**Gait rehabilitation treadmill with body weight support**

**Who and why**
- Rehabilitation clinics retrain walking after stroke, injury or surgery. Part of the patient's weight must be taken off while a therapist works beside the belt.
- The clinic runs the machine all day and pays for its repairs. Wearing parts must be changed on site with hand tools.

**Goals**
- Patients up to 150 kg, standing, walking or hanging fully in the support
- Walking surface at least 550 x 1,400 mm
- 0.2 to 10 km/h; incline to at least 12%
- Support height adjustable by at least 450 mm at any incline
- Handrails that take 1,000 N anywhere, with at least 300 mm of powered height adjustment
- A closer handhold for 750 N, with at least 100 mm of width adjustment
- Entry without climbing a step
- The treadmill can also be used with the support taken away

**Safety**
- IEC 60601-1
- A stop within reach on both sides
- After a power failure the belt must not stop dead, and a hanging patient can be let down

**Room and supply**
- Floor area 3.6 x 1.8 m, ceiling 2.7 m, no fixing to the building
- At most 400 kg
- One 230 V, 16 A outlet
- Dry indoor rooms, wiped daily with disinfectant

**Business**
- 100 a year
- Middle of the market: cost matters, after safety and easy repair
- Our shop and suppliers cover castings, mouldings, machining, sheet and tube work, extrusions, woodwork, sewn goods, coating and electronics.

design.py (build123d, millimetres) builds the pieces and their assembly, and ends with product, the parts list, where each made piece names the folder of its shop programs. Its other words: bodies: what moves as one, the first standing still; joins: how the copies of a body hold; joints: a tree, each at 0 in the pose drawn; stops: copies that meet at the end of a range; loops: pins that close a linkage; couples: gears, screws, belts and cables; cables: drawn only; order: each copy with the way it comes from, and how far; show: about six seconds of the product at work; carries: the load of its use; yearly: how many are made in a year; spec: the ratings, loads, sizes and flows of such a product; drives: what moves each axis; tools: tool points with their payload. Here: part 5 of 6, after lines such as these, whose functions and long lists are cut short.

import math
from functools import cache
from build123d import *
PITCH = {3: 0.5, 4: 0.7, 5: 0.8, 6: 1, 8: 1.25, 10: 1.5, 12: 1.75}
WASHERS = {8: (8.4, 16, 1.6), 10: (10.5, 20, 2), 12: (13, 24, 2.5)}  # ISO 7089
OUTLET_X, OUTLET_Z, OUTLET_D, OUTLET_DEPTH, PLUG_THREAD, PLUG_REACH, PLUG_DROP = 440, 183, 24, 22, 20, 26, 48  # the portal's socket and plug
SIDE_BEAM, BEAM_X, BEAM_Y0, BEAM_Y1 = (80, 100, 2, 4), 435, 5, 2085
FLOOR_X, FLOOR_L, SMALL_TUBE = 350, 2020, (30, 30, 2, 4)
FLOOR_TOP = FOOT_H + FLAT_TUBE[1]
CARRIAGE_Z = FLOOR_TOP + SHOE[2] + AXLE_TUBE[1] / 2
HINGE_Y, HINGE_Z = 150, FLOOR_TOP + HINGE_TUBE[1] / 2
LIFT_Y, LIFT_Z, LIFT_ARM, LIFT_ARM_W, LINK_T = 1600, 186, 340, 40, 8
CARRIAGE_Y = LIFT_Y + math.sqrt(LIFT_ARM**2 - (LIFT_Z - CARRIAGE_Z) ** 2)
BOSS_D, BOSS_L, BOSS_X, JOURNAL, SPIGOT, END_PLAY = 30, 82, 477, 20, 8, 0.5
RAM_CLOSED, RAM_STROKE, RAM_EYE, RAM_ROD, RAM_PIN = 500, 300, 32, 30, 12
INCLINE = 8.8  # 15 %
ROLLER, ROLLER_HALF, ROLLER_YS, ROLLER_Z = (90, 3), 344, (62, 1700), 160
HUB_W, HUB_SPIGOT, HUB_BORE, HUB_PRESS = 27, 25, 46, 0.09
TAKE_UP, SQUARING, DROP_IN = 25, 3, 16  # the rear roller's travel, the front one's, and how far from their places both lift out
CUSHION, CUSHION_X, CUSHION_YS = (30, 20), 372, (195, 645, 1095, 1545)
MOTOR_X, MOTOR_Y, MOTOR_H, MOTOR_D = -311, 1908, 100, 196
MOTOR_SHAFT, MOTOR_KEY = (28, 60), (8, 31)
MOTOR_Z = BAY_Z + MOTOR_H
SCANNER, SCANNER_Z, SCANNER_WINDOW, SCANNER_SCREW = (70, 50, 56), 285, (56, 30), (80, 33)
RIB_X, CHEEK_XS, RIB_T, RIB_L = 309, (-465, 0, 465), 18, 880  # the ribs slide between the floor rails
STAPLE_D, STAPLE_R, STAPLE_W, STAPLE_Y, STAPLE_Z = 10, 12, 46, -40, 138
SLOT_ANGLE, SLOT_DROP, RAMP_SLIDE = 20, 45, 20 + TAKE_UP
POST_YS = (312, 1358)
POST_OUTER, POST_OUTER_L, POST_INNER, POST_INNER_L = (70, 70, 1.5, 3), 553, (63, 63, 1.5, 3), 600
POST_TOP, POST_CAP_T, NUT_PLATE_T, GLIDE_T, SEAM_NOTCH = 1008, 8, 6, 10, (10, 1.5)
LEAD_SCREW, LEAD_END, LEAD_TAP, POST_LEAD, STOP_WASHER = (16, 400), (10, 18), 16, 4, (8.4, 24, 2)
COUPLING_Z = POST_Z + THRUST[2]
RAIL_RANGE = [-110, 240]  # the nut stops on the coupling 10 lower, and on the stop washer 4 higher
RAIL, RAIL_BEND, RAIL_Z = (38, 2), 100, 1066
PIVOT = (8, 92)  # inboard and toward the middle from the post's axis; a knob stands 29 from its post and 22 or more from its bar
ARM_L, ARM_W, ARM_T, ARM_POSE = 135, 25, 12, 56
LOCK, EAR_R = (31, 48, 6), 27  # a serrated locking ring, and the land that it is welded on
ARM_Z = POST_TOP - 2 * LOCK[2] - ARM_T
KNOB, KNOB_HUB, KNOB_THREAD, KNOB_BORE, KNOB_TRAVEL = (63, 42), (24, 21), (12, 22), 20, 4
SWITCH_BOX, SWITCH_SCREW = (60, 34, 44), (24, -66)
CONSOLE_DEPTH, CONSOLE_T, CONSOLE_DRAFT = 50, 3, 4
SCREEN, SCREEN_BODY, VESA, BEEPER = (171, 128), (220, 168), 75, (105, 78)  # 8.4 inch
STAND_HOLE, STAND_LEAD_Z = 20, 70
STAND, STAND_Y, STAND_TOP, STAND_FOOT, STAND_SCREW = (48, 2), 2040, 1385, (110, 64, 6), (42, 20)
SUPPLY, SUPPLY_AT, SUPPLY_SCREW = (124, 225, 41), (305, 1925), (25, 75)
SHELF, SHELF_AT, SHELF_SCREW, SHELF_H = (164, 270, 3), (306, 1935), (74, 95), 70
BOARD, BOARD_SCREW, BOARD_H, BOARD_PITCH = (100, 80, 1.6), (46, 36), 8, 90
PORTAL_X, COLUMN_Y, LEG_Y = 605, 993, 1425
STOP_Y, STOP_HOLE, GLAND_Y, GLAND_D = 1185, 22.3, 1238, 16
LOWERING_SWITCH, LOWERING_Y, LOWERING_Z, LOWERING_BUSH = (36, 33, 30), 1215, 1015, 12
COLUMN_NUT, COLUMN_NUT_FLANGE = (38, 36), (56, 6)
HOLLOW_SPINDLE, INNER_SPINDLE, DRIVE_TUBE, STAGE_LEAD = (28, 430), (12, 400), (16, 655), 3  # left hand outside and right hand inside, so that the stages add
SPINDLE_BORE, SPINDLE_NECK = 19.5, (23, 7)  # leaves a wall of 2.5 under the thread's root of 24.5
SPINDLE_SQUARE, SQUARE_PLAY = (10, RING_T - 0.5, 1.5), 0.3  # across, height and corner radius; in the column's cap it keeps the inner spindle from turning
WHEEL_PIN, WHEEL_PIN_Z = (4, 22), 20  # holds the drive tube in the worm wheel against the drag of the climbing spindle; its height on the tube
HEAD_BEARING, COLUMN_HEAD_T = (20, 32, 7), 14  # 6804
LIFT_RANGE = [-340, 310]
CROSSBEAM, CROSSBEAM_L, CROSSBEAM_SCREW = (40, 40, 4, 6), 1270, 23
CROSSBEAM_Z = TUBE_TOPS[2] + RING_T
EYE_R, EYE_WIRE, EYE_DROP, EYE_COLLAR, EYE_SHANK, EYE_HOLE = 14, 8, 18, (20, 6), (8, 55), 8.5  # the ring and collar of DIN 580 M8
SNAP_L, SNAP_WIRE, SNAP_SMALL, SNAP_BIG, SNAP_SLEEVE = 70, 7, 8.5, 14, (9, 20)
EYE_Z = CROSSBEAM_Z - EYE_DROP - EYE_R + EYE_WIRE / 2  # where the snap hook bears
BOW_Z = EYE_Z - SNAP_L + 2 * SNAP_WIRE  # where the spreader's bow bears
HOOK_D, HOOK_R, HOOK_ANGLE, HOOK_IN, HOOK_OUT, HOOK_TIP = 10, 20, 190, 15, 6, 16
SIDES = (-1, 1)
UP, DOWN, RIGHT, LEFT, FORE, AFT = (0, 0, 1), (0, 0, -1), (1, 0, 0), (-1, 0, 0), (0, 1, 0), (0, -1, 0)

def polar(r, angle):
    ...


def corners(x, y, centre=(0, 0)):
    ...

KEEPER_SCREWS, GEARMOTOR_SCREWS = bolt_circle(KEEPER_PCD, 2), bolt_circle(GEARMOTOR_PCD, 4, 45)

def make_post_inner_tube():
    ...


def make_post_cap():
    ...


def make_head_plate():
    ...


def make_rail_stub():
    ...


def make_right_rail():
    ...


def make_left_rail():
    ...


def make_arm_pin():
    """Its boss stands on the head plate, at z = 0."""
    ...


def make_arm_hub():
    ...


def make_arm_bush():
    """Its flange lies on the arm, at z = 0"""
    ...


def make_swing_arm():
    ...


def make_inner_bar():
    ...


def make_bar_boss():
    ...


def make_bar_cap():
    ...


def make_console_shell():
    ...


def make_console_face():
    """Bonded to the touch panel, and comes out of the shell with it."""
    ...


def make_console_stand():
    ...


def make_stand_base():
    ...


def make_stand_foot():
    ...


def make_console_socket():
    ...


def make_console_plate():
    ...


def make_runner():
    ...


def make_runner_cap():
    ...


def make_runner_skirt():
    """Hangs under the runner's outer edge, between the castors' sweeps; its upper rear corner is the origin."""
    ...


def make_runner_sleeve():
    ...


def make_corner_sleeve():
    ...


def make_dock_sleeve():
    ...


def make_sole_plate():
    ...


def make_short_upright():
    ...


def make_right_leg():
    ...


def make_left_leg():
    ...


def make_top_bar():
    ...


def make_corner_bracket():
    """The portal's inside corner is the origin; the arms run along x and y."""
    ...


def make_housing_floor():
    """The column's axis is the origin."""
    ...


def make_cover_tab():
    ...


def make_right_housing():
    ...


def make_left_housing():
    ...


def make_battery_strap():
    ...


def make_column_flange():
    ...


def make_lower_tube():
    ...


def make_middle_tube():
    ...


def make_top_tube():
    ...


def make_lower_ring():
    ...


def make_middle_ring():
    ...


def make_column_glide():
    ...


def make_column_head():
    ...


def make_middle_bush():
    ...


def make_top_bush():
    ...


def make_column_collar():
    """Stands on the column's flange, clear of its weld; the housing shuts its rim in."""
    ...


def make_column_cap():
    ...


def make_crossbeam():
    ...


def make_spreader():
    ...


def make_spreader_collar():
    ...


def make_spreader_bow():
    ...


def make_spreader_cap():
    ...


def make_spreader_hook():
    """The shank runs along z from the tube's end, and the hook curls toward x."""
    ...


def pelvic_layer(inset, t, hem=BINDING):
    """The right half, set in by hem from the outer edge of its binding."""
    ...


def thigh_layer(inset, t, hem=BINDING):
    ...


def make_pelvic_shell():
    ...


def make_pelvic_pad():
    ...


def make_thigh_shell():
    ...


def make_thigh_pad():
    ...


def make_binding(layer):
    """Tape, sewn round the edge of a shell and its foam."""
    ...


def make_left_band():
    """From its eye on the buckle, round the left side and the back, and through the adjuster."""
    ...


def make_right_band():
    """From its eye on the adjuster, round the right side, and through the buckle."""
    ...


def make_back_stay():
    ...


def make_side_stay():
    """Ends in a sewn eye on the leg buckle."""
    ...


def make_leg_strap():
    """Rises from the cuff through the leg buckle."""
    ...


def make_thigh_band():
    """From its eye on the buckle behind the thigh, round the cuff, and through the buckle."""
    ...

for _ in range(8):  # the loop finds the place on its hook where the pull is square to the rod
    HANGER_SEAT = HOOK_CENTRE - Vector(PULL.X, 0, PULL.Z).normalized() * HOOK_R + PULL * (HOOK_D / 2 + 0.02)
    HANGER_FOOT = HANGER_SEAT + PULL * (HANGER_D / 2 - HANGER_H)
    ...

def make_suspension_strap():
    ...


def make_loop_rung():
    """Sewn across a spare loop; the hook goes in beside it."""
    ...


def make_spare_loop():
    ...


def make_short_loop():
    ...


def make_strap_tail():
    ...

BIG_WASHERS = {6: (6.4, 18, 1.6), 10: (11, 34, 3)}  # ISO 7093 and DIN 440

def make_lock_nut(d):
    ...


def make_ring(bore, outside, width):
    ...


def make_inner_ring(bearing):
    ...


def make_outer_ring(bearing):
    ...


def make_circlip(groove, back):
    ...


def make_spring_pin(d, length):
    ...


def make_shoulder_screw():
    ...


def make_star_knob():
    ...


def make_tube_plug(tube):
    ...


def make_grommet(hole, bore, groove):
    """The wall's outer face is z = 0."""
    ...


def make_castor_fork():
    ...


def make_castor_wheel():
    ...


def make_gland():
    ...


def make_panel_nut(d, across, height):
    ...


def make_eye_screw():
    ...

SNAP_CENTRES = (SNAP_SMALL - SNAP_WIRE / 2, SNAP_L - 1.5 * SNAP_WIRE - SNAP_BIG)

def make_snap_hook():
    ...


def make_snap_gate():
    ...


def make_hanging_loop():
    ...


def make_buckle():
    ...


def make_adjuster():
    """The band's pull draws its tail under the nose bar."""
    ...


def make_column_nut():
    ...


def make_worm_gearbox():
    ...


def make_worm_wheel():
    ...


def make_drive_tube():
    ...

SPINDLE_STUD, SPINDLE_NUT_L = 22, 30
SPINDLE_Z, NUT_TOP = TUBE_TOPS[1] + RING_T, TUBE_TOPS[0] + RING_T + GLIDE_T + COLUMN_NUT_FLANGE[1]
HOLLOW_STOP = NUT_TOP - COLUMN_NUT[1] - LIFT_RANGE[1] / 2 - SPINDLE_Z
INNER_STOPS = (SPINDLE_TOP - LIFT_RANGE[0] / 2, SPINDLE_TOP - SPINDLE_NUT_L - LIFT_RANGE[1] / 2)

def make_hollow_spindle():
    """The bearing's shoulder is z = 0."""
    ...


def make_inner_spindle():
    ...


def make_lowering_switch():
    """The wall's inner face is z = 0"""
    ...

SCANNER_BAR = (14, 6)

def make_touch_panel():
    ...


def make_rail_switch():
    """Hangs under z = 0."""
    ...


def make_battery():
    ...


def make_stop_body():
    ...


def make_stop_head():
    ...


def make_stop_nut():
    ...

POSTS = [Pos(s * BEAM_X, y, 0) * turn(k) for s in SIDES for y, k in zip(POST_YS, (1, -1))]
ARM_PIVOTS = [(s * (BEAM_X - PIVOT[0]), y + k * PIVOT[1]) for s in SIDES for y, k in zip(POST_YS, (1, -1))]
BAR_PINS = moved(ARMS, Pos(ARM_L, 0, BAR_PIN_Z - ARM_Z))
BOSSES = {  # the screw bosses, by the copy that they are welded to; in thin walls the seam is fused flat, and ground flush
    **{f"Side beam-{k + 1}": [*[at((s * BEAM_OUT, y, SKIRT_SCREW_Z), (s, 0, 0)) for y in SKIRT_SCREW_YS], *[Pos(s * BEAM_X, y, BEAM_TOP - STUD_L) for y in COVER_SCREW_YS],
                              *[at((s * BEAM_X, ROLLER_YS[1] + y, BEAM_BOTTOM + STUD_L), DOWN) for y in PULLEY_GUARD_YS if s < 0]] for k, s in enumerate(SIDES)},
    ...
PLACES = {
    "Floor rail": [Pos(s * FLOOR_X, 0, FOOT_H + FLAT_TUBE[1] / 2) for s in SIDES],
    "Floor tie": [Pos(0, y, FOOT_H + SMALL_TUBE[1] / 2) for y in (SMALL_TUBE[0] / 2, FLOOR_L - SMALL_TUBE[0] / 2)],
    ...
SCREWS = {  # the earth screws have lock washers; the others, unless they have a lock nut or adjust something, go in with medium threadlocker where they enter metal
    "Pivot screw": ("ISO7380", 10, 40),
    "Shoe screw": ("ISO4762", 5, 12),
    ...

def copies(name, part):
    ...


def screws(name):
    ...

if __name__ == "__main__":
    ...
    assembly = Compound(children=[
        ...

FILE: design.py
        *copies("Post inner tube", make_post_inner_tube()),  # Post inner tube
        *copies("Post cap", make_post_cap()),  # Post cap
        *copies("Head plate", make_head_plate()),  # Head plate
        *screws("Head screw"),  # Head screw
        *copies("Rail stub", make_rail_stub()),  # Rail stub
        *copies("Left rail", make_left_rail()),  # Left rail
        *copies("Right rail", make_right_rail()),  # Right rail
        *copies("Rail plug", make_tube_plug(RAIL)),  # Rail plug
        *copies("Rail switch", make_rail_switch()),  # Rail switch
        *screws("Switch screw"),  # Switch screw
        *copies("Arm pin", make_arm_pin()),  # Arm pin
        *copies("Locking plate", make_ring(*LOCK)),  # Locking plate
        *copies("Swing arm", make_swing_arm()),  # Swing arm
        *copies("Arm hub", make_arm_hub()),  # Arm hub
        *copies("Arm bush", make_arm_bush()),  # Arm bush
        *copies("Knob washer", make_ring(*WASHERS[12])),  # Knob washer
        *copies("Star knob", make_star_knob()),  # Star knob
        *copies("Keeper washer", make_ring(*BIG_WASHERS[6])),  # Keeper washer
        *screws("Knob screw"),  # Knob screw
        *copies("Inner bar", make_inner_bar()),  # Inner bar
        *copies("Bar boss", make_bar_boss()),  # Bar boss
        *copies("Bar screw", make_shoulder_screw()),  # Bar screw
        *copies("Bar cap", make_bar_cap()),  # Bar cap
        *screws("Cap screw"),  # Cap screw
        *copies("Stand foot", make_stand_foot()),  # Stand foot
        *screws("Stand screw"),  # Stand screw
        *copies("Stand base", make_stand_base()),  # Stand base
        *copies("Console stand", make_console_stand()),  # Console stand
        *copies("Stand grommet", make_grommet(STAND_HOLE, STAND_HOLE - 4, 5)),  # Stand grommet
        *copies("Stand plug", make_tube_plug(STAND)),  # Stand plug
        *copies("Console socket", make_console_socket()),  # Console socket
        *screws("Socket screw"),  # Socket screw
        *copies("Console plate", make_console_plate()),  # Console plate
        *copies("Console shell", make_console_shell()),  # Console shell
        *copies("Console face", make_console_face()),  # Console face
        *copies("Touch panel", make_touch_panel()),  # Touch panel
        *screws("Console screw"),  # Console screw
        *copies("Runner", make_runner()),  # Runner
        *copies("Runner cap", make_runner_cap()),  # Runner cap
        *copies("Runner sleeve", make_runner_sleeve()),  # Runner sleeve
        *copies("Runner skirt", make_runner_skirt()),  # Runner skirt
        *copies("Dock sleeve", make_dock_sleeve()),  # Dock sleeve
        *screws("Dock screw"),  # Dock screw
        *copies("Dock washer", make_ring(*WASHERS[8])),  # Dock washer
        *copies("Dock nut", make_lock_nut(8)),  # Dock nut
        *copies("Castor fork", make_castor_fork()),  # Castor fork
        *copies("Castor wheel", make_castor_wheel()),  # Castor wheel
        *copies("Sole plate", make_sole_plate()),  # Sole plate
        *copies("Sole washer", make_ring(*WASHERS[8])),  # Sole washer
        *screws("Sole bolt"),  # Sole bolt
        *copies("Sole nut", make_lock_nut(8)),  # Sole nut
        *copies("Short upright", make_short_upright()),  # Short upright
        *copies("Left leg", make_left_leg()),  # Left leg
        *copies("Right leg", make_right_leg()),  # Right leg
        *copies("Top bar", make_top_bar()),  # Top bar
        *copies("Corner sleeve", make_corner_sleeve()),  # Corner sleeve
        *screws("Corner screw"),  # Corner screw
        *copies("Corner bracket", make_corner_bracket()),  # Corner bracket
        *copies("Housing floor", make_housing_floor()),  # Housing floor
        *copies("Cover tab", make_cover_tab()),  # Cover tab
        *screws("Housing screw"),  # Housing screw
        *copies("Left housing", make_left_housing()),  # Left housing
        *copies("Right housing", make_right_housing()),  # Right housing
        *copies("Stop button", make_stop_body()),  # Stop button
        *copies("Stop head", make_stop_head()),  # Stop head
        *copies("Stop nut", make_stop_nut()),  # Stop nut
        *copies("Cable gland", make_gland()),  # Cable gland
        *copies("Gland nut", make_panel_nut(GLAND_D, 22, 5)),  # Gland nut
        *copies("Lowering switch", make_lowering_switch()),  # Lowering switch
        *copies("Lowering nut", make_panel_nut(LOWERING_BUSH, 14, 2.5)),  # Lowering nut
        *copies("Battery", make_battery()),  # Battery
        *copies("Battery strap", make_battery_strap()),  # Battery strap
        *screws("Strap screw"),  # Strap screw
        *copies("Column motor", make_worm_gearbox()),  # Column motor
        *copies("Worm wheel", make_worm_wheel()),  # Worm wheel
        *copies("Drive tube", make_drive_tube()),  # Drive tube
        *copies("Wheel pin", make_spring_pin(*WHEEL_PIN)),  # Wheel pin
        *copies("Column flange", make_column_flange()),  # Column flange
        *screws("Column screw"),  # Column screw
        *copies("Lower tube", make_lower_tube()),  # Lower tube
        *copies("Lower ring", make_lower_ring()),  # Lower ring
        *copies("Column collar", make_column_collar()),  # Column collar
        *copies("Column glide", make_column_glide()),  # Column glide
        *copies("Column nut", make_column_nut()),  # Column nut
        *screws("Column nut screw"),  # Column nut screw
        *copies("Middle tube", make_middle_tube()),  # Middle tube
        *copies("Middle bush", make_middle_bush()),  # Middle bush
        *copies("Middle ring", make_middle_ring()),  # Middle ring
        *copies("Column head", make_column_head()),  # Column head
        *screws("Column head screw"),  # Column head screw
        *copies("Head bearing inner", make_inner_ring(HEAD_BEARING)),  # Head bearing inner
        *copies("Head bearing outer", make_outer_ring(HEAD_BEARING)),  # Head bearing outer
        *copies("Spindle circlip", make_circlip(HEAD_BEARING[0] - 1, 2.6)),  # Spindle circlip
        *copies("Hollow spindle", make_hollow_spindle()),  # Hollow spindle
        *copies("Inner spindle", make_inner_spindle()),  # Inner spindle
        *copies("Top tube", make_top_tube()),  # Top tube
        *copies("Top bush", make_top_bush()),  # Top bush
        *screws("Bush screw"),  # Bush screw
        *copies("Column cap", make_column_cap()),  # Column cap
        *copies("Crossbeam", make_crossbeam()),  # Crossbeam
        *copies("Spindle nut", make_lock_nut(8)),  # Spindle nut
        *screws("Beam screw"),  # Beam screw
        *copies("Beam plug", make_tube_plug(CROSSBEAM)),  # Beam plug
        *copies("Eye washer", make_ring(*WASHERS[8])),  # Eye washer
        *copies("Eye nut", make_lock_nut(8)),  # Eye nut
        *copies("Eye screw", make_eye_screw()),  # Eye screw
        *copies("Snap hook", make_snap_hook()),  # Snap hook
        *copies("Snap gate", make_snap_gate()),  # Snap gate
        *copies("Spreader", make_spreader()),  # Spreader
        *copies("Spreader collar", make_spreader_collar()),  # Spreader collar
        *copies("Spreader bow", make_spreader_bow()),  # Spreader bow
        *copies("Spreader cap", make_spreader_cap()),  # Spreader cap
        *copies("Spreader hook", make_spreader_hook()),  # Spreader hook
        *copies("Hanging loop", make_hanging_loop()),  # Hanging loop
        *copies("Suspension strap", make_suspension_strap()),  # Suspension strap
        *copies("Spare loop", make_spare_loop()),  # Spare loop
        *copies("Loop rung", make_loop_rung()),  # Loop rung
        *copies("Short loop", make_short_loop()),  # Short loop
        *copies("Strap tail", make_strap_tail()),  # Strap tail
        *copies("Pelvic shell", make_pelvic_shell()),  # Pelvic shell
        *copies("Pelvic pad", make_pelvic_pad()),  # Pelvic pad
        *copies("Pad binding", make_binding(pelvic_layer)),  # Pad binding
        *copies("Left band", make_left_band()),  # Left band
        *copies("Right band", make_right_band()),  # Right band
        *copies("Back stay", make_back_stay()),  # Back stay
        *copies("Side stay", make_side_stay()),  # Side stay
        *copies("Leg strap", make_leg_strap()),  # Leg strap
        *copies("Thigh shell", make_thigh_shell()),  # Thigh shell
        *copies("Thigh pad", make_thigh_pad()),  # Thigh pad
        *copies("Cuff binding", make_binding(thigh_layer)),  # Cuff binding
        *copies("Thigh band", make_thigh_band()),  # Thigh band
        *copies("Buckle", make_buckle()),  # Buckle
        *copies("Adjuster", make_adjuster()),  # Adjuster
    ])


# ---- The product

WHITE, GREY, BLACK, ZINC = "#f2f0f2 paint", "#b9b6b4 paint", "#151517 paint", "zinc steel"
STEEL, STRONG_STEEL, ACETAL = "mild steel S235", "structural steel S355", "acetal (POM)"

MADE = [
    (STEEL, BLACK, "Floor rail, Floor tie, Outrigger, Dock lug, Foot bush, Anchor tube, Hinge tube, End plate, Pivot boss, Fork plate, Lift arm"),
    (STEEL, BLACK, "Side beam, Post sleeve, Post backer, Cross tube, Bay tube, Front tube, Hinge lug, Bay floor, Rear bracket, Drive bracket, Cushion angle, Screw boss, Hem boss"),
    (STEEL, BLACK, "Left side cover, Right side cover, Front panel, Fascia, Bridge, Bridge arm, Ramp staple, Stand base"),
    (STEEL, GREY, "Console stand, Console socket, Console plate"),
    (STEEL, BLACK, "Post foot, Post base, Post outer tube, Post inner tube, Nut plate, Post cap, Arm hub, Bar boss"),
    (STEEL, BLACK, "Runner, Runner cap, Runner sleeve, Runner skirt, Dock sleeve, Corner bracket"),
    (STEEL, BLACK, "Column flange, Lower ring, Middle tube, Middle ring, Top tube, Column cap, Spreader cap"),
    (STEEL, WHITE, "Left tread, Right tread, Short upright, Left leg, Right leg, Top bar, Corner sleeve, Housing floor, Cover tab, Spreader collar, Spreader bow"),
    (STRONG_STEEL, BLACK, "Lower tube, Carriage tube, Stand foot, Head plate, Rail stub, Left rail, Right rail, Arm pin, Swing arm, Inner bar, Spreader, Spreader hook"),
    (STRONG_STEEL, WHITE, "Sole plate, Crossbeam"),
    (STEEL, "blackened steel", "Roller tube, Flywheel"),
    ("aluminium 6061-T6", "aluminium", "Roller hub, Drive hub"),
    ("aluminium 6061-T6", BLACK, "Bar cap"),
    (STEEL, ZINC, "Board shelf, Battery strap"),
    ("steel C45", "blackened steel", "Roller axle, Motor pulley, Coupling"),
    ("phosphor bronze", "bronze", "Pivot sleeve, Floating sleeve, Arm bush"),
    (ACETAL, "black plastic", "Shoe, Rest pad, Post glide, Coupling keeper, Column glide, Column head"),
    ("PA12", "black plastic", "Finger guard, Pulley guard, Post collar, Middle bush, Top bush, Column collar"),
    ("ABS V0", "#141416 plastic", "Hood, Left housing, Right housing"),
    ("ABS", "#eeeef2 plastic", "Console shell, Console face"),
    ("plywood", "#2a2220 plastic", "Deck"),  # the belt runs on its phenolic film, in silicone oil
    ("plywood", "#2a2220 paint", "Ramp board, Ramp rib, Ramp cheek"),
    ("fabric", "#5a9fe6 fabric", "Pelvic shell, Thigh shell"),
    ("foam", "#23304a foam", "Pelvic pad, Thigh pad"),
    ("fabric", "#17171c fabric", "Left band, Right band, Back stay, Side stay, Leg strap, Thigh band, Suspension strap, Spare loop, Short loop, Loop rung, Strap tail"),
    ("FR4", "green", "Drive board"),
]


def thread(d, start, end, male=False, pitch=None):
    return {"male": male, "d": d, "pitch": pitch or PITCH[d], "from": list(start), "to": list(end)}


def unit(bought, material, finish, grams, *threads, **more):
    return {"bought": bought, "material": material, "finish": finish, "grams": grams, **({"threads": list(threads)} if threads else {}), **more}


def tapped(points, d, top, bottom):
    return [thread(d, (*p, top), (*p, bottom)) for p in points]


ACTUATOR = "electric linear actuator 24 V, 10000 N, 5 mm/s, stroke 300, 7.5 A, with end switches and potentiometer"
BRAKE_MOTOR = "three-phase brake motor IEC 100L B3, 2.2 kW, 230 V 8.5 A, 4 poles, 16 N m brake 24 V, 1024-line encoder, forced fan 24 V 12 W"
GEAR_MOTOR = "planetary gear motor 42 mm, 24 V, 110 rpm, 2.7 N m, 2.8 A, encoder"
POST_DRIVE = "lead screw Tr16 x 4, 400 long, with machined ends and bronze flange nut"
COLUMN_DRIVE = "worm gearbox motor 30:1, 24 V, 10 A, 100 rpm, 7 N m, 2 Hall channels and 2 end switches, with two-stage telescopic lead screw Tr28 x 3 LH and Tr12 x 3 RH, stroke 650"
THRUST_BEARING = "needle thrust bearing AXK 1226 with washers AS 1226"
CASTOR = "swivel castor 75 x 25, polyurethane tyre, M10 x 25, brake, 100 kg"
STOP = "mushroom emergency stop switch for a 22.3 hole, twist release, 2 NC, 24 V 3 A"
SNAP = "pear screw link 70 x 7, opening 12, EN 362 class Q, 25 kN"
CONNECTOR = "keyed circular connector, panel socket M24 with angled screw-locking plug, 2 contacts 30 A and 8 of 3 A"
LOWERING_TOGGLE = "toggle switch M12, on-(on), four changeover poles, 20 A 28 V dc"

BOUGHT = {
    **{name: {"bought": f"{standard} {'M' * standard.startswith('ISO')}{d}x{length}", "finish": "blackened steel" if name in ("Collar screw", "Bush screw") else ZINC}
       for name, (standard, d, length) in SCREWS.items()},
    **{name: {"bought": "ISO7040 M8"} for name in ("Cushion nut", "Dock nut", "Sole nut", "Spindle nut", "Eye nut")},
    "Motor nut": {"bought": "ISO7040 M10"},
    **{name: {"bought": "ISO7089 M8"} for name in ("Tension washer", "Dock washer", "Sole washer", "Eye washer")},
    **{name: {"bought": "ISO7089 M12"} for name in ("Pin washer", "Knob washer")},
    "M10 washer": {"bought": "ISO7089 M10"},
    "Clinch nut": {"bought": "CLINCH M4"},
    "Cable gland": {"bought": "GLAND M16", "finish": "black plastic"},
    "Gland nut": unit("lock nut M16 x 1.5 for a cable gland", "PA6", "black plastic", 1.3, thread(GLAND_D, (0, 0, 0), (0, 0, 5), pitch=1.5)),
    "Roller bearing inner": {"bought": "BEARING 6205"},
    "Roller bearing outer": {"bought": "BEARING 6205"},
    "Head bearing inner": {"bought": "BEARING 6804"},
    "Head bearing outer": {"bought": "BEARING 6804"},
    "Roller circlip": unit("shaft circlip DIN 471 25 x 1.2", "spring steel", "blackened steel", 1.8, flexible=True),
    "Spindle circlip": unit("shaft circlip DIN 471 20 x 1.2", "spring steel", "blackened steel", 1.3, flexible=True),
    "Actuator pin": unit("clevis pin ISO2341 B 12 x 50, 3.2 mm cross hole, zinc-plated", "free-cutting steel", ZINC, 53.5),
    "Split pin": unit("split pin 3.2 x 20", "mild steel", ZINC, 0.8),
    "Cross pin": unit("slotted spring pin ISO 8752 3 x 20, heavy duty, 6.32 kN", "spring steel", "blackened steel", 0.7, flexible=True),
    "Stop washer": unit("large washer ISO7093 M8, 24 x 2", "steel", ZINC, 6),
    "Hood plug": unit("hole plug 16 mm, domed head 20, panel 0.8 to 3.2", "pa66", "black plastic", 0.86),
    "Locking plate": unit("serrated locking ring 48 x 6, bore 31, 60 teeth, for welding", "steel", BLACK, 48),
    **{name: unit("washer DIN 440 M10, 34 x 3", "steel", ZINC, 19) for name in ("Pulley washer", "Lug washer")},
    "Keeper washer": unit("large washer ISO7093 M6, 18 x 1.6", "steel", ZINC, 2.8),
    "Bridge washer": unit("heavy washer DIN 7349 M6, 17 x 3", "steel", ZINC, 4.6),
    "Tension bolt": unit("socket cap screw M8 x 80, 8.8, threaded to the head", "steel", ZINC, 32, thread(8, (0, 0, 0), (0, 0, -SCREWS["Tension bolt"][2]), True)),
    "Toothed washer": unit("serrated lock washer M5, DIN 6798 A, 5.3 x 10 x 0.6", "spring steel", ZINC, 0.25),
    "Spring washer": unit("spring lock washer M5, DIN 127 B, 5.1 x 9.2 x 1.2", "spring steel", ZINC, 0.36),
    "Brow trim": unit("rubber edge trim for a panel of 2 to 3, bead 11", "rubber EPDM", "black rubber", 85),
    "Motor key": unit("parallel key DIN6885 A 8 x 7 x 50", "steel C45", "steel", 21),
    "Levelling foot": unit("levelling foot, fixed base M10 x 25, base 30, 150 kg", "steel", "black plastic", 24, thread(10, (0, 0, 0), (0, 0, 25), True)),
    "Deck cushion": unit("rubber buffer mount 30 x 20 M8, stud 20 mm and tapped hole", "steel and rubber", "black rubber", 44,
                         thread(8, (0, 0, 0), (0, 0, -20), True), thread(8, (0, 0, CUSHION[1]), (0, 0, CUSHION[1] - 7))),
    "Shelf standoff": unit("male-female hexagon standoff M4 x 70 + 8", "brass", "brass", 24, thread(4, (0, 0, 0), (0, 0, -8), True), thread(4, (0, 0, SHELF_H), (0, 0, SHELF_H - 8))),
    "Board standoff": unit("male-female hexagon standoff M3 x 8 + 6", "brass", "brass", 1.8, thread(3, (0, 0, 0), (0, 0, -6), True), thread(3, (0, 0, BOARD_H), (0, 0, BOARD_H - 6))),
    "Star knob": unit("star knob 63, M12 through bush, counterbored, DIN 6336 D", "steel and PA6", "black plastic", 80, thread(KNOB_THREAD[0], (0, 0, 0), (0, 0, KNOB_THREAD[1]))),
    "Bar screw": unit("shoulder screw 10 x 16, M8, ISO 7379, 12.9", "alloy steel", ZINC, 24, thread(8, (0, 0, 0), (0, 0, -13), True)),
    "Rail plug": unit("ribbed tube end plug for tube dia. 38 x 1-2.5", "polyethylene", "black plastic", 7),
    "Stand plug": unit("ribbed tube end plug for tube dia. 48 x 1-2.5", "polyethylene", "black plastic", 11),
    "Beam plug": unit("ribbed tube end plug for tube 40 x 40 x 2.5-4", "polyethylene", "black plastic", 9),
    "Lead grommet": unit("rubber grommet for a 20 hole, bore 16", "rubber EPDM", "black rubber", 1.2),
    "Lead grip": unit("split strain relief grommet for a 20 hole, cord 5 to 6", "rubber EPDM", "black rubber", 3),
    "Stand grommet": unit("rubber grommet for a 20 hole, bore 16, groove 5", "rubber EPDM", "black rubber", 1.5),
    "Castor fork": unit(CASTOR, "steel", ZINC, 219, thread(10, (0, 0, 0), (0, 0, 25), True)),
    "Castor wheel": unit(CASTOR, "nylon and polyurethane", "grey plastic", 101),
    "Eye screw": unit("grade 8 lifting eye bolt M8 x 55 with collar, 800 kg", "alloy steel 42CrMo4", ZINC, 66, thread(EYE_SHANK[0], (0, 0, 0), (0, 0, EYE_SHANK[1]), True)),
    "Snap hook": unit(SNAP, "alloy steel 42CrMo4", ZINC, 34),
    "Snap gate": unit(SNAP, "alloy steel 42CrMo4", ZINC, 16),
    "Hanging loop": unit("sewn loop of tubular polyester webbing, 500 kg", "fabric", "#17171c fabric", 6),
    "Buckle": unit("quick-release harness buckle for 38 mm webbing, adjusting on one side, 9 kN", "aluminium", BLACK, 50),
    "Adjuster": unit("ladder-lock adjuster for 38 mm webbing, 5 kN", "steel", "blackened steel", 25),
    "Pad binding": unit("polyester binding tape 30", "fabric", "#17171c fabric", 15),
    "Cuff binding": unit("polyester binding tape 30", "fabric", "#17171c fabric", 14),
    "Walking belt": unit("endless treadmill belt 660 x 3550 x 2.5, length within 10, PVC on polyester", "rubber", "#141414 rubber", 6560),
    "Ribbed belt": unit("poly-V belt PK 710, 7 ribs", "rubber", "black rubber", 100),
    "Incline actuator": unit(ACTUATOR, "aluminium", "aluminium", 3462),
    "Actuator rod": unit(ACTUATOR, "stainless steel", "chrome", 1588),
    "Belt motor": unit(BRAKE_MOTOR, "aluminium and steel", "#4a6a8a paint", 14500),
    "Motor rotor": unit(BRAKE_MOTOR, "steel", "steel", 7500, thread(10, (0, 0, MOTOR_SHAFT[1] - 0.5), (0, 0, MOTOR_SHAFT[1] - 23))),
    "Motor brake": unit(BRAKE_MOTOR, "steel", "steel", 3100),
    "Motor encoder": unit(BRAKE_MOTOR, "aluminium", "black plastic", 300),
    "Motor fan": unit(BRAKE_MOTOR, "steel", "#4a6a8a paint", 1700),
    "Post motor": unit(GEAR_MOTOR, "steel", "steel", 702, *tapped(GEARMOTOR_SCREWS, 4, 0, -8)),
    "Post motor shaft": unit(GEAR_MOTOR, "steel", "steel", 12),
    "Thrust bearing": unit(THRUST_BEARING, "bearing steel", "steel", 6),
    "Thrust washer": unit(THRUST_BEARING, "bearing steel", "steel", 3),
    "Post screw": unit(POST_DRIVE, "steel", "steel", 500, *tapped([(0, 0)], 8, LEAD_SCREW[1], LEAD_SCREW[1] - LEAD_TAP)),
    "Post nut": unit(POST_DRIVE, "bronze", "bronze", 230),
    "Column motor": unit(COLUMN_DRIVE, "zinc and steel", "steel", 1450),
    "Worm wheel": unit(COLUMN_DRIVE, "bronze", "bronze", 190),
    "Drive tube": unit(COLUMN_DRIVE, "steel", "steel", 455),
    "Wheel pin": unit(COLUMN_DRIVE, "spring steel", "blackened steel", 1.3),
    "Hollow spindle": unit(COLUMN_DRIVE, "steel", "steel", 990, thread(HOLLOW_SPINDLE[0], (0, 0, -SPINDLE_NECK[1]), (0, 0, HOLLOW_STOP), True, STAGE_LEAD),
                           thread(INNER_SPINDLE[0], (0, 0, HEAD_BEARING[2] + 4), (0, 0, HEAD_BEARING[2] + 4 - SPINDLE_NUT_L), pitch=STAGE_LEAD)),
    "Inner spindle": unit(COLUMN_DRIVE, "steel", "steel", 270, thread(8, (0, 0, SPINDLE_SQUARE[1]), (0, 0, SPINDLE_STUD), True),
                          thread(INNER_SPINDLE[0], (0, 0, INNER_STOPS[0]), (0, 0, INNER_STOPS[1]), True, STAGE_LEAD)),
    "Column nut": unit(COLUMN_DRIVE, "bronze", "bronze", 245, thread(HOLLOW_SPINDLE[0], (0, 0, 0), (0, 0, COLUMN_NUT[1]), pitch=STAGE_LEAD)),
    "Inverter": unit("vector inverter 2.2 kW, 230 V single phase in, 10 A out, encoder input, safe torque off, power-loss ramp-down, brake chopper and brake output", "PC", "grey plastic", 1600),
    "Safety relay": unit("two-channel safety relay 24 V, with pulsed test outputs, feedback loop, and instant and delayed contacts 6 A", "PA6", "yellow plastic", 200),
    "Contactor": unit("four-pole contactor 25 A, 230 V ac or 30 V dc, with mirror contact, coil 24 V", "PA6", "grey plastic", 380),
    "Fuse block": unit("blade fuse block 32 V, six ways on two feeds, with return bar; fuses 3, 5, 7.5, 7.5, 10 and 20 A", "PA6", "black plastic", 150),
    "Mains filter": unit("medical mains filter 250 V 16 A", "steel", ZINC, 340),
    "Brake resistor": unit("braking resistor 50 ohm 200 W with thermal switch", "aluminium", "aluminium", 520),
    "Converter": unit("dc-dc converter 18 to 36 V in, 24 V 4 A out", "aluminium", "aluminium", 220),
    "Brake buffer": unit("capacitor buffer module 24 V 4 A, 400 J, with a brake output that drops 3 s after its input", "PC", "grey plastic", 420),
    "Power supply": unit("medical switching power supply 230 V to 24 V, 25 A, 600 W, with fan", "aluminium", "aluminium", 980, *tapped(corners(*SUPPLY_SCREW), 4, 0, 6)),
    "Earth terminal": unit("ring terminal M5 for 2.5 mm2", "copper", "tin", 1),
    "Mains inlet": unit("IEC C20 appliance inlet 250 V 16 A with two-pole circuit breaker switch", "PA6", "black plastic", 90),
    "Portal socket": unit(CONNECTOR, "PA6", "black plastic", 22, thread(OUTLET_D, (0, 0, 0), (0, 0, -OUTLET_DEPTH / 2), True, 1.5), thread(PLUG_THREAD, (0, 0, 10), (0, 0, 0), pitch=1)),
    "Socket nut": unit(CONNECTOR, "PA6", "black plastic", 2, thread(OUTLET_D, (0, 0, 0), (0, 0, 5), pitch=1.5)),
    "Portal plug": unit(CONNECTOR, "PA6", "black plastic", 45, thread(PLUG_THREAD, (0, 0, 10), (0, 0, 2), True, 1)),
    "Lowering switch": unit(LOWERING_TOGGLE, "brass and PA6", "chrome", 55, thread(LOWERING_BUSH, (0, 0, 0.5), (0, 0, 12), True, 1)),
    "Lowering nut": unit(LOWERING_TOGGLE, "brass", "chrome", 1.2, thread(LOWERING_BUSH, (0, 0, 0), (0, 0, 2.5), pitch=1)),
    "Laser scanner": unit("laser scanner 10 to 30 V 3 W, RS-485, with mounting bar", "aluminium", "black plastic", 245, *tapped([(s * SCANNER_SCREW[0], SCANNER_SCREW[1]) for s in SIDES], 5, 0, SCANNER_BAR[1])),
    "Touch panel": unit("open-frame touch panel computer 8.4 inch, 9 to 36 V 20 W, RS-485, VESA 75", "aluminium and glass", "#1d4fa8 plastic", 1250,
                        *tapped(corners(VESA / 2, VESA / 2), 4, CONSOLE_DEPTH - CONSOLE_T, CONSOLE_DEPTH - CONSOLE_T - 9)),
    "Rail switch": unit("up and down rocker switch in a box, 30 V dc 1 A", "ABS", "black plastic", 60, *tapped([(s * SWITCH_SCREW[0], 0) for s in SIDES], 4, 0, -10)),
    "Battery": unit("sealed lead battery pack 24 V 1.3 Ah with fuse and two-core lead", "ABS", "dark grey plastic", 1160),
    "Stop button": unit(STOP, "PA6", "black plastic", 42, thread(22, (0, 0, -0.5), (0, 0, -13), True, 1.5)),
    "Stop head": unit(STOP, "PA6", "red plastic", 9),
    "Stop nut": unit(STOP, "PA6", "grey plastic", 4, thread(22, (0, 0, 0), (0, 0, 6), pitch=1.5)),
}


def c(names, *numbers):
    """The names of copies: all of each piece, or those with these numbers."""
    return [f"{name}-{k}" for name in names.split(", ") for k in numbers or range(1, len(PLACES[name]) + 1)]


def share(names, k, parts=2):
    """The copies that belong to the k-th of so many like units, counted from 0."""
    return [copy for name in names.split(", ") for n in [len(PLACES[name]) // parts] for copy in c(name)[k * n:(k + 1) * n]]


def bosses(*owners):
    """The screw bosses that are welded to these copies."""
    seats = [owner for owner, places in BOSSES.items() for _ in places]
    return [f"Screw boss-{k + 1}" for k, owner in enumerate(seats) if owner in owners]


def join(how, many, few):
    """Joins each of many to its own one of few."""
    many, few = (c(x) if isinstance(x, str) else x for x in (many, few))
    return [[a, few[k * len(few) // len(many)], how] for k, a in enumerate(many)]


def join_all(how, these, those):
    return [[a, b, how] for a in c(these) for b in c(those)]


HANDS = ("left", "right")
FITTINGS = "Buckle, Adjuster"  # a sewn eye goes round one bar of each, and the end that is pulled tight round the other
HARNESS = ("Hanging loop, Suspension strap, Spare loop, Loop rung, Short loop, Strap tail, Side stay, Pelvic shell, Pelvic pad, Pad binding, Back stay, Left band, Right band, "
           "Leg strap, Thigh band, Thigh shell, Thigh pad, Cuff binding")
BODIES = {
    "base": c("Floor rail"),  # with the portal, which stands on its castors and is screwed to the outriggers
    "ramp": c("Ramp board, Ramp rib, Ramp cheek, Ramp screw"),
    "carriage": c("Carriage tube, Shoe, Shoe screw, Rest pad, Rest screw, Actuator rod") + c("End plate, Fork plate, Pivot boss, Pivot screw", 3, 4) + c("Pivot sleeve", 2, 3)
                + c("Actuator pin, Pin washer, Split pin", 2) + bosses("Carriage tube-1"),
    **{f"{hand} lift arm": share("Lift arm", k) for k, hand in enumerate(HANDS)},
    "deck": c("Side beam, Post sleeve, Post backer, Lead grip, Cross tube, Bay tube, Front tube, Hinge lug, Bay floor, Rear bracket, Drive bracket, Cushion angle, Deck cushion, Cushion nut, Deck, Deck screw, "
              "Roller axle, Roller bearing inner, Roller circlip, Tension bolt, Bridge, Bridge screw, Ramp staple, Finger guard, Guard screw, Pulley guard, Pulley guard screw, Walking belt, Ribbed belt, "
              "Belt motor, Motor brake, Motor encoder, Motor fan, M10 washer, Motor bolt, Motor nut, Inverter, Safety relay, Contactor, Fuse block, Mains filter, Brake resistor, "
              "Unit screw, Power supply, Supply screw, Earth terminal, Earth screw, Shelf standoff, Board shelf, Shelf screw, Left tread, Right tread, Skirt screw, "
              "Left side cover, Right side cover, Cover screw, Front panel, Panel screw, Mains inlet, Inlet screw, Clinch nut, Fascia, Laser scanner, Scanner screw, Hood, Hood screw, "
              "Tension washer, Bridge arm, Bridge washer, Converter, Brake buffer, Toothed washer, Spring washer, Hem boss, Hem screw, Brow trim, Post base, "
              "Hood plug, Portal socket, Socket nut, Portal plug, Collar screw, Coupling keeper, Keeper screw, Stand base, "
              "Post foot, Post outer tube, Post collar, Post foot screw, Post motor, Post motor screw, Thrust bearing, Stand foot, Stand screw, Console stand, Stand plug, Stand grommet, "
              "Console socket, Socket screw, Console plate, Console shell, Console face, Touch panel, Console screw")
            + c("Pivot boss, Pivot screw", 5, 6) + c("Pivot sleeve", 4, 5) + c("Lead grommet")[:4] + c("Drive board", 1, 2, 3) + c("Board standoff, Board screw", *range(1, 13))
            + bosses(*c("Side beam, Front tube, Front panel, Console stand")),
    "rear roller": c("Roller tube", 1) + c("Roller hub, Roller bearing outer", 1, 2),
    "front roller": c("Roller tube", 2) + c("Drive hub") + c("Roller hub", 3) + c("Roller bearing outer", 3, 4),
    "rotor": c("Motor rotor, Motor key, Flywheel, Motor pulley, Pulley washer, Pulley screw"),
    **{f"post screw {k + 1}": share("Post motor shaft, Thrust washer, Coupling, Set screw, Cross pin, Post screw, Stop washer, Stop screw", k, 4) for k in range(4)},
    "lifting beam": c("Crossbeam, Top tube, Top bush, Column cap, Inner spindle, Spindle nut, Beam screw, Beam plug, Eye screw, Eye washer, Eye nut") + share("Bush screw", 1),
    "snap hook": c("Snap hook, Snap gate"),
    "spreader": c("Spreader, Spreader collar, Spreader bow, Spreader cap, Spreader hook"),
    "harness": c(HARNESS) + c(FITTINGS),
}
for k, hand in enumerate(HANDS):
    BODIES |= {
        f"{hand} rail": c(f"{hand.title()} rail") + c("Rail switch, Switch screw") * k
        + share("Post nut, Post nut screw, Post glide, Nut plate, Post inner tube, Post cap, Head plate, Head screw, Rail stub, Rail plug", k)
        + share("Arm pin, Knob washer, Star knob, Keeper washer, Knob screw", k) + share("Locking plate", k, 4),
        f"{hand} rear arm": c("Swing arm, Arm hub, Arm bush", 2 * k + 1) + c("Locking plate", 2 * k + 5),
        f"{hand} front arm": c("Swing arm, Arm hub, Arm bush", 2 * k + 2) + c("Locking plate", 2 * k + 6),
        f"{hand} inner bar": share("Inner bar, Bar boss, Bar screw, Bar cap, Cap screw", k),
        f"{hand} middle stage": share("Middle tube, Middle bush, Middle ring, Column head, Column head screw, Head bearing outer", k) + share("Bush screw", k, 4),
        f"{hand} spindle": share("Hollow spindle, Head bearing inner, Spindle circlip", k),
        f"{hand} drive tube": share("Drive tube, Worm wheel, Wheel pin", k),
    }

JOINS = [
    *join_all("weld", "Floor tie, Anchor tube, Hinge tube", "Floor rail"),
    *join("weld", "Outrigger", "Floor rail"),
    *join("weld", c("Foot bush")[10:], "Outrigger"),
    *join("weld", c("Foot bush")[:6], "Floor rail"),
    *join("weld", "End plate", "Hinge tube, Carriage tube"),
    *join("weld", "Pivot boss", c("End plate, Side beam")),
    *join("weld", "Fork plate", "Anchor tube, Carriage tube"),
    *join_all("weld", "Cross tube, Bay tube, Front tube", "Side beam"),
    *join("weld", "Hinge lug", "Side beam"),
    *join("weld", "Bay tube, Front tube", "Bay floor"),
    *[pair for piece in ("Rear bracket", "Drive bracket", "Post sleeve", "Hem boss") for pair in join("weld", piece, "Side beam")],
    *join("weld", "Cushion angle", "Side beam"),
    *[[boss, owner, "weld"] for owner in BOSSES for boss in bosses(owner)],
    *join("weld", "Ramp staple, Bridge arm", "Bridge"),
    *join("snap", "Hood plug", "Hood"),
    *join("clamp", "Brow trim", "Hood"),
    *join("press", "Roller hub, Drive hub", "Roller tube"),
    *join("press", "Roller bearing outer", c("Roller hub", 1, 2) + c("Drive hub") + c("Roller hub", 3)),
    *join("press", "Clinch nut", "Left side cover, Right side cover, Front panel, Front panel"),
    *join("weld", "Post outer tube", "Post base"),
    *join("press", "Cross pin", "Coupling"),
    *join("weld", "Nut plate", "Post inner tube"),
    *join("weld", "Post cap", "Post inner tube"),
    *join("weld", "Rail stub", "Head plate"),
    *join("weld", "Rail stub", "Left rail, Right rail"),
    *join("weld", "Arm pin", "Head plate"),
    *join("weld", "Arm hub", "Swing arm"),
    *join("press", "Arm bush", "Swing arm"),
    *join("weld", "Locking plate", "Head plate, Swing arm"),
    *join("press", "Rail plug", "Left rail, Right rail"),
    *join("weld", "Bar boss", "Inner bar"),
    *join("weld", "Stand foot", "Stand base"),
    *join("press", "Stand plug", "Console stand"),
    *join("weld", "Console plate", "Console socket"),
    *join("glue", "Console face", "Touch panel"),
    *join("weld", c("Foot bush")[6:10], "Runner"),
    *join("weld", "Runner cap", "Runner"),
    *[pair for piece in ("Runner sleeve", "Runner skirt", "Dock sleeve") for pair in join("weld", piece, "Runner")],
    *[pair for end in ("Sole plate", "Housing floor") for post in ("Short upright", "Left leg, Right leg") for pair in join("weld", post, end)],
    *join("weld", "Cover tab", "Housing floor"),
    *join("weld", "Corner sleeve", c("Left leg, Right leg") + c("Top bar") * 2),
    *join("weld", "Column flange", "Lower tube"),
    *join("weld", "Lower ring", "Lower tube"),
    *join("weld", "Middle ring", "Middle tube"),
    *join("weld", "Column cap", "Top tube"),
    *join("press", "Head bearing outer", "Column head"),
    *join("press", "Head bearing inner", "Hollow spindle"),
    *join("press", "Beam plug", "Crossbeam"),
    *join("weld", "Spreader collar, Spreader cap", "Spreader"),
    *join("weld", "Spreader bow", "Spreader collar"),
    *join("weld", "Spreader hook", "Spreader cap"),
    *[pair for piece in ("Hanging loop", "Spare loop", "Short loop", "Strap tail", "Side stay") for pair in join("sew", piece, "Suspension strap")],
    *join("sew", "Loop rung", "Spare loop"),
    *[pair for piece in ("Back stay", "Side stay", "Pad binding") for pair in join("sew", piece, "Pelvic shell")],
    *[[band, stay, "sew"] for band in c("Left band") for stay in c("Back stay, Side stay", 1)],  # it slides on the right half, so that the gap behind can be set
    *join("sew", "Right band", c("Side stay", 2)),
    *join("sew", "Thigh band", "Leg strap"),
    *[pair for piece in ("Thigh band", "Cuff binding") for pair in join("sew", piece, "Thigh shell")],
    *join("glue", "Pelvic pad, Thigh pad", "Pelvic shell, Thigh shell"),  # the foam is laminated to its cloth
]


def joint(name, kind, on, moves, point, axis, **more):
    return {"name": name, "type": kind, "on": on, "moves": moves, "at": list(point), "axis": list(axis), **more}


# A swing arm stops against the corner of its post's inner tube.
POST_CORNER = (PIVOT[0] - POST_INNER[0] / 2 + POST_INNER[3], PIVOT[1] - POST_INNER[1] / 2 + POST_INNER[3])
ARM_STOP = math.degrees(math.atan2(*POST_CORNER) + math.acos((ARM_W / 2 + POST_INNER[3]) / math.hypot(*POST_CORNER)))
ARM_RANGE = [round(-ARM_STOP - ARM_POSE, 1), round(ARM_STOP - ARM_POSE, 1)]

JOINTS = [
    joint("incline", "slide", "base", "carriage", (0, CARRIAGE_Y, CARRIAGE_Z), AFT, range=[0, RAM_STROKE]),
    joint("deck tilt", "hinge", "base", "deck", (0, HINGE_Y, HINGE_Z), RIGHT, range=[0, INCLINE]),
    joint("ramp", "slide", "base", "ramp", (RIB_X, SMALL_TUBE[0] / 2, FLOOR_TOP), AFT, range=[0, RAMP_SLIDE], lifts_off=True),
    *[joint(f"{hand} lift arm", "hinge", "carriage", f"{hand} lift arm", (s * BOSS_X, CARRIAGE_Y, CARRIAGE_Z), RIGHT) for hand, s in zip(HANDS, SIDES)],
    joint("belt", "hinge", "deck", "front roller", (0, ROLLER_YS[1], ROLLER_Z), RIGHT),
    joint("rear roller", "hinge", "deck", "rear roller", (0, ROLLER_YS[0], ROLLER_Z), RIGHT),
    joint("rotor", "hinge", "deck", "rotor", (MOTOR_X, MOTOR_Y, MOTOR_Z), RIGHT),
    *[joint(f"post screw {k + 1}", "hinge", "deck", f"post screw {k + 1}", (post.position.X, post.position.Y, COUPLING_Z), UP) for k, post in enumerate(POSTS)],
    joint("lift", "slide", "base", "lifting beam", (0, COLUMN_Y, CROSSBEAM_Z), UP, range=LIFT_RANGE),
    joint("snap hook", "ball", "lifting beam", "snap hook", (0, COLUMN_Y, EYE_Z - EYE_WIRE / 2), UP, slack=True),
    joint("spreader", "ball", "snap hook", "spreader", (0, COLUMN_Y, BOW_Z - SNAP_WIRE / 2), UP, slack=True),
    joint("harness", "hinge", "spreader", "harness", (0, COLUMN_Y, HANGER_SEAT.Z - HOOK_D / 2), RIGHT, slack=True, holds_by="load"),
]
COUPLES = [
    {"follows": "rotor", "drive": "belt", "between": ["Motor pulley-1", "Drive hub-1"], "belt": "Ribbed belt-1"},
    {"follows": "rear roller", "drive": "belt", "between": c("Roller tube"), "belt": "Walking belt-1"},
    *[{"follows": f"post screw {k + 1}", "drive": f"{HANDS[k // 2]} rail", "ratio": -360 / POST_LEAD, "between": c("Post screw, Post nut", k + 1), "unit": True} for k in range(4)],
]
LOOPS = [{"between": [f"{hand} lift arm", "deck"], "at": [s * BOSS_X, LIFT_Y, LIFT_Z], "axis": list(RIGHT)} for hand, s in zip(HANDS, SIDES)]
LOOPS += [{"between": ["ramp", "deck"], "type": "slot", "at": [RIB_X, STAPLE_Y, STAPLE_Z], "axis": list(RIGHT), "along": [0, *polar(1, SLOT_ANGLE - 90)]}]
STOP_LIST = [{"joint": "incline", "at": 0, "between": c("Side beam, Rest pad", 1)}]
for k, (hand, s) in enumerate(zip(HANDS, SIDES)):
    rear, front, column = 2 * k, 2 * k + 1, (s * PORTAL_X, COLUMN_Y, SPINDLE_Z)
    JOINTS += [  # a star knob holds its arm by drawing the teeth of two locking plates together, in steps of 6 degrees
        joint(f"{hand} rail", "slide", "deck", f"{hand} rail", (s * BEAM_X, sum(POST_YS) / 2, POST_TOP), UP, range=RAIL_RANGE),
        joint(f"{hand} bar width", "hinge", f"{hand} rail", f"{hand} rear arm", (*ARM_PIVOTS[rear], ARM_Z), UP, range=ARM_RANGE, holds_by=c("Locking plate", rear + 1, rear + 5)),
        joint(f"{hand} front arm", "hinge", f"{hand} rail", f"{hand} front arm", (*ARM_PIVOTS[front], ARM_Z), UP, holds_by=c("Locking plate", front + 1, front + 5)),
        joint(f"{hand} inner bar", "hinge", f"{hand} rear arm", f"{hand} inner bar", BAR_PINS[rear].position, UP),
        joint(f"{hand} middle stage", "slide", "base", f"{hand} middle stage", column, UP, range=[v / 2 for v in LIFT_RANGE]),
        joint(f"{hand} spindle", "hinge", f"{hand} middle stage", f"{hand} spindle", column, UP),
        joint(f"{hand} drive tube", "hinge", "base", f"{hand} drive tube", column, UP),
    ]
    LOOPS += [{"between": [f"{hand} inner bar", f"{hand} front arm"], "at": list(BAR_PINS[front].position), "axis": list(UP)}]
    STOP_LIST += [{"joint": f"{hand} bar width", "at": end, "between": c("Swing arm, Post inner tube", arm + 1)} for end, arm in zip(ARM_RANGE, (rear, front)[::-s])]
    COUPLES += [
        {"follows": f"{hand} spindle", "drive": "lift", "ratio": -180 / STAGE_LEAD, "between": c("Hollow spindle, Inner spindle", k + 1), "unit": True},
        {"follows": f"{hand} middle stage", "drive": f"{hand} spindle", "ratio": -STAGE_LEAD / 360, "between": c("Column nut, Hollow spindle", k + 1), "unit": True, "left": True},
        {"follows": f"{hand} drive tube", "drive": f"{hand} spindle", "ratio": 1, "between": c("Drive tube, Hollow spindle", k + 1), "unit": True},
    ]

# The lift and each rail have two like motors, kept in step by their encoders; one is named, with the force of both
DRIVES = [
    {"joint": "belt", "by": ["Belt motor-1", "Motor rotor-1"], "rated": 37, "peak": 55, "speed": 4360, "brake": True},  # the inverter is set to 1.5 kW: full torque to 6.9 km/h, and 26 N m at 10
    {"joint": "incline", "by": ["Incline actuator-1", "Actuator rod-1"], "rated": 10000, "peak": 10000, "speed": 5},
    {"joint": "lift", "by": c("Column motor, Worm wheel", 2), "rated": 4000, "peak": 5000, "speed": 10},
    *[{"joint": f"{hand} rail", "by": c("Post motor, Post motor shaft", 2 * k + 1), "rated": 2800, "peak": 3500, "speed": 7} for k, hand in enumerate(HANDS)],
]


# ---- Order of assembly


def put(names, way=UP, travel=150, **more):
    return [{"put": c(names) if isinstance(names, str) else names, "from": [round(v, 4) for v in way], "travel": travel, **more}]


def follow(names, *moves, **more):
    return [{"put": c(names) if isinstance(names, str) else names, "path": [list(move) for move in moves], **more}]


def fit(names, travel=None, sign=1):
    """Each copy comes in along its own axis."""
    steps = {}
    for copy in c(names) if isinstance(names, str) else names:
        name, number = copy.rsplit("-", 1)
        way = tuple(round(sign * v, 4) + 0 for v in Plane(PLACES[name][int(number) - 1]).z_dir)
        steps.setdefault((name, way), []).append(copy)
    return [step for (name, way), batch in steps.items() for step in put(batch, way, travel or (SCREWS[name][2] + 15 if name in SCREWS else 50))]


def aside(name, steps, way=UP, travel=300, path=None, **more):
    return [{"group": name, "steps": steps}, *(follow([f"@{name}"], *path, **more) if path else put([f"@{name}"], way, travel))]


def roller_steps(k, hubs):
    return [*put(c("Roller tube", k + 1)), *fit(hubs), *put(c("Roller axle", k + 1), RIGHT, 800),
            *[step for n in (1, 2) for step in put(c("Roller bearing inner, Roller bearing outer", 2 * k + n), (SIDES[n - 1], 0, 0), 60)],
            *fit(share("Roller circlip", k))]


def post_steps(k):
    """A post is built whole on the bench, and four screws from under the beam hold it."""
    mine = lambda names: share(names, k, 4)
    slider = [*put(mine("Post inner tube")), *put(mine("Nut plate"), DOWN), *put(mine("Post cap")), *put(mine("Post collar"), UP, 300),
              *put(mine("Post glide"), DOWN), *put(mine("Post nut"), DOWN), *fit(mine("Post nut screw"))]
    post = [*put(mine("Post foot")), *put(mine("Post motor, Post motor shaft"), DOWN), *fit(mine("Post motor screw")), *put(mine("Thrust bearing, Thrust washer")),
            *aside(f"post screw {k + 1}", [*put(mine("Coupling")), *put(mine("Post screw")), *fit(mine("Cross pin"))], UP, 50), *fit(mine("Set screw"), 40),
            *put(mine("Coupling keeper"), UP, 450), *fit(mine("Keeper screw")), *aside(f"post tube {k + 1}", [*put(mine("Post base")), *put(mine("Post outer tube"))], UP, 450),
            *aside(f"post slider {k + 1}", slider, UP, 450), *fit(mine("Collar screw")), *fit(mine("Stop washer, Stop screw"), 400)]
    return [*aside(f"post {k + 1}", post), *put(mine("Post backer"), DOWN, 50), *fit(mine("Post foot screw"))]


def rail_steps(k):
    mine, hand = lambda names: share(names, k), HANDS[k]
    plates = [step for n in (1, 2) for step in aside(f"head plate {2 * k + n}", [*put(c("Head plate", 2 * k + n)), *put(c("Arm pin", 2 * k + n)), *put(c("Locking plate", 2 * k + n), DOWN)], DOWN)]
    rail = [*put(f"{hand.title()} rail"), *put(mine("Rail stub"), DOWN), *plates, *fit(mine("Rail plug"))]
    bar = [*put(mine("Inner bar")), *put(mine("Bar boss")), *fit(mine("Bar cap, Cap screw")),
           *put(mine("Swing arm")), *put(mine("Arm hub")), *put(share("Locking plate", k + 2, 4)), *fit(mine("Arm bush, Bar screw"))]
    return [*aside(f"{hand} rail", rail), *fit(mine("Head screw"), 20), *aside(f"{hand} inner bar", bar, path=[[0, 0, -65], [-150 * SIDES[k], 0, 0], [0, 0, 450]]),
            *put(mine("Knob washer"), DOWN, 50), *fit(mine("Star knob, Keeper washer, Knob screw"))]


def portal_steps(k):
    mine, hand = lambda names: share(names, k), HANDS[k]
    leg, housing = f"{hand.title()} leg", f"{hand.title()} housing"
    side = [*put(mine("Sole plate")), *put(mine("Short upright")), *put(leg), *put(mine("Housing floor"), UP, 950), *put(mine("Cover tab")), *fit(share("Corner sleeve", k, 4), 80, -1), *fit(c("Lead grommet", k + 5))]
    lower = [*put(mine("Column flange")), *put(mine("Lower tube")), *put(mine("Lower ring")), *put(mine("Column collar"), UP, 650)]
    cover = [*put(housing), *put(mine("Stop button, Stop head")), *fit(mine("Stop nut")), *([*fit("Cable gland, Gland nut"), *fit("Lowering switch", 35, -1), *fit("Lowering nut")] if k else [])]
    inside = ([*fit(c("Board standoff")[12:]), *put(c("Drive board", 4)), *fit(c("Board screw")[12:])] if k
              else [*put("Battery"), *put("Battery strap"), *fit("Strap screw")])
    return [
        *put(mine("Runner")), *put(c("Foot bush", 2 * k + 7, 2 * k + 8), DOWN, 50), *put(mine("Runner sleeve")), *fit(mine("Runner cap")),
        *put(mine("Dock sleeve"), (SIDES[k], 0, 0)), *put(mine("Runner skirt"), (SIDES[k], 0, 0)),
        *[step for n in (1, 2) for step in put(c("Castor fork, Castor wheel", 2 * k + n), DOWN, 50)],
        *fit(mine("Dock screw")), *follow(mine("Dock washer"), (-18 * SIDES[k], 0, 0), (0, 40, 0)), *follow(mine("Dock nut"), (-18 * SIDES[k], 0, 0), (0, 40, 0)),
        *aside(f"{hand} portal side", side), *put(mine("Sole washer"), UP, 20), *fit(mine("Sole bolt")), *fit(mine("Sole nut")),
        *put(mine("Column motor, Worm wheel, Drive tube, Wheel pin")), *aside(f"{hand} lower tube", lower, UP, 700), *fit(mine("Column screw")), *inside,
        *aside(f"{hand} housing", cover, UP, 950), *fit(mine("Housing screw")),
        *put(mine("Middle bush"), UP, 500), *put(mine("Column glide")), *put(mine("Column nut, Hollow spindle, Inner spindle"), UP, 300), *fit(mine("Column nut screw")),
        *aside(f"{hand} middle tube", [*put(mine("Middle tube")), *put(mine("Middle ring"))], UP, 700), *fit(share("Bush screw", k, 4)), *put(mine("Top bush"), UP, 500),
        *put(mine("Head bearing inner, Head bearing outer"), UP, 250), *fit(mine("Spindle circlip"), 250), *put(mine("Column head"), UP, 250), *fit(mine("Column head screw")),
        *aside(f"{hand} top tube", [*put(mine("Top tube")), *put(mine("Column cap"))], UP, 700), *fit(share("Bush screw", k + 2, 4)),
    ]


def axle_tube_steps(tube, ends):
    return [*put(tube), *fit(c("End plate", *ends)), *fit(c("Pivot boss", *ends), 100)]


# Both belts are endless, and are slipped over deck and rollers on the bench. For a new belt all of this lifts out again, between the posts.
RUNNING_GEAR = [
    *put("Walking belt"), *aside("rear roller", roller_steps(0, c("Roller hub", 1, 2)), path=[(0, 20, 0), (800, 0, 0)]),
    *aside("front roller", roller_steps(1, c("Drive hub") + c("Roller hub", 3)), LEFT, 800), *put("Deck", RIGHT, 800), *put("Ribbed belt", in_place="threaded"),
]

DECK_FRAME = [
    *put("Side beam"), *put("Post sleeve"), *fit(bosses(*c("Side beam"))), *put("Hem boss", DOWN),
    *put("Cross tube, Bay tube, Front tube", DOWN), *put("Bay floor"), *put("Rear bracket, Drive bracket"), *put("Cushion angle"), *fit(bosses("Front tube-1")),
    *put("Hinge lug", DOWN), *fit(c("Pivot boss", 5, 6), 100), *put("Deck cushion"), *fit("Cushion nut", 120), *fit(c("Lead grommet")[:4] + c("Lead grip")),
    *[step for k in range(4) for step in post_steps(k)],
    *aside("running gear", RUNNING_GEAR, path=[(0, -DROP_IN, 0), (0, 0, 950)]),
    *follow("Pulley guard", (0, -14, 0), (0, 0, -150), aside={"Deck-1": [0, -DROP_IN, 0]}), *fit("Pulley guard screw, Deck screw, Tension washer, Tension bolt"),
    *aside("bridge", [*put("Bridge"), *put("Ramp staple", AFT), *put("Bridge arm", FORE), *put("Finger guard", FORE), *fit("Guard screw")], AFT, 200), *fit("Bridge washer, Bridge screw"),
    *aside("belt motor", [*put("Belt motor, Motor rotor, Motor brake, Motor encoder, Motor fan"), *put("Motor key", AFT, 30), *fit("Flywheel, Motor pulley, Pulley washer, Pulley screw", 80)],
           path=[(45, 0, 0), (0, 0, 300)], aside={"Ribbed belt-1": [-HUB_W - 15, 0, 0]}),
    *put(c("M10 washer")[4:], DOWN, 20), *fit("Motor bolt"),
    *[step for name in ("M10 washer", "Motor nut") for k, s in enumerate(SIDES) for step in follow(c(name, k + 1, k + 3), (0, 0, 18), (0, 32 * s, 0), (0, 0, 250))],
    *put("Power supply"), *fit("Supply screw"),
]
OPEN_GATE = {"Snap gate-1": [0, 30, 0]}
SUSPENSION = [
    *put("Snap hook, Snap gate"),
    *follow("Eye screw", (0, 0, -12), (60, 0, 0), turn={"at": [0, COLUMN_Y, BOW_Z + SNAP_CENTRES[1]], "axis": list(FORE), "angle": 90}, aside=OPEN_GATE),
    *aside("spreader", [*put("Spreader"), *put("Spreader collar", along="Spreader-1"), *put("Spreader bow"), *fit("Spreader cap, Spreader hook")],
           path=[(0, 0, 8), (60, 0, 0)], turn={"at": [0, COLUMN_Y, BOW_Z + SNAP_CENTRES[0]], "axis": list(FORE), "angle": -90}, aside=OPEN_GATE),
]
EARTH_STACK = "Toothed washer, Earth terminal, Spring washer, Earth screw"
ORDER = [
    *put("Floor rail"), *put("Floor tie"), *put("Outrigger"), *put(c("Foot bush")[:6], DOWN, 50), *put(c("Foot bush")[10:]), *put("Levelling foot", DOWN, 40),
    *put("Dock lug"), *fit("Lug washer, Lug screw"), *put("Anchor tube"), *put(c("Fork plate", 1, 2), FORE),
    *aside("hinge tube", axle_tube_steps("Hinge tube", (1, 2))),
    *aside("carriage", [*axle_tube_steps("Carriage tube", (3, 4)), *put(c("Fork plate", 3, 4), AFT), *fit(bosses("Carriage tube-1")), *put("Shoe", DOWN), *fit("Shoe screw, Rest pad, Rest screw")]),
    *put("Incline actuator, Actuator rod", LEFT, 150), *fit("Actuator pin", 65), *put("Pin washer", DOWN, 15), *put("Split pin", in_place="opened"),
    *aside("deck frame", DECK_FRAME),
    *[step for k, s in enumerate(SIDES) for step in put(share("Lift arm", k), (s, 0, 0), 50)], *fit("Pivot sleeve, Floating sleeve, Pivot screw"),
    *put("Inverter, Safety relay, Contactor, Fuse block, Mains filter, Brake resistor, Converter, Brake buffer", UP, 250), *fit("Unit screw"), *fit(c(EARTH_STACK, 1, 2)),
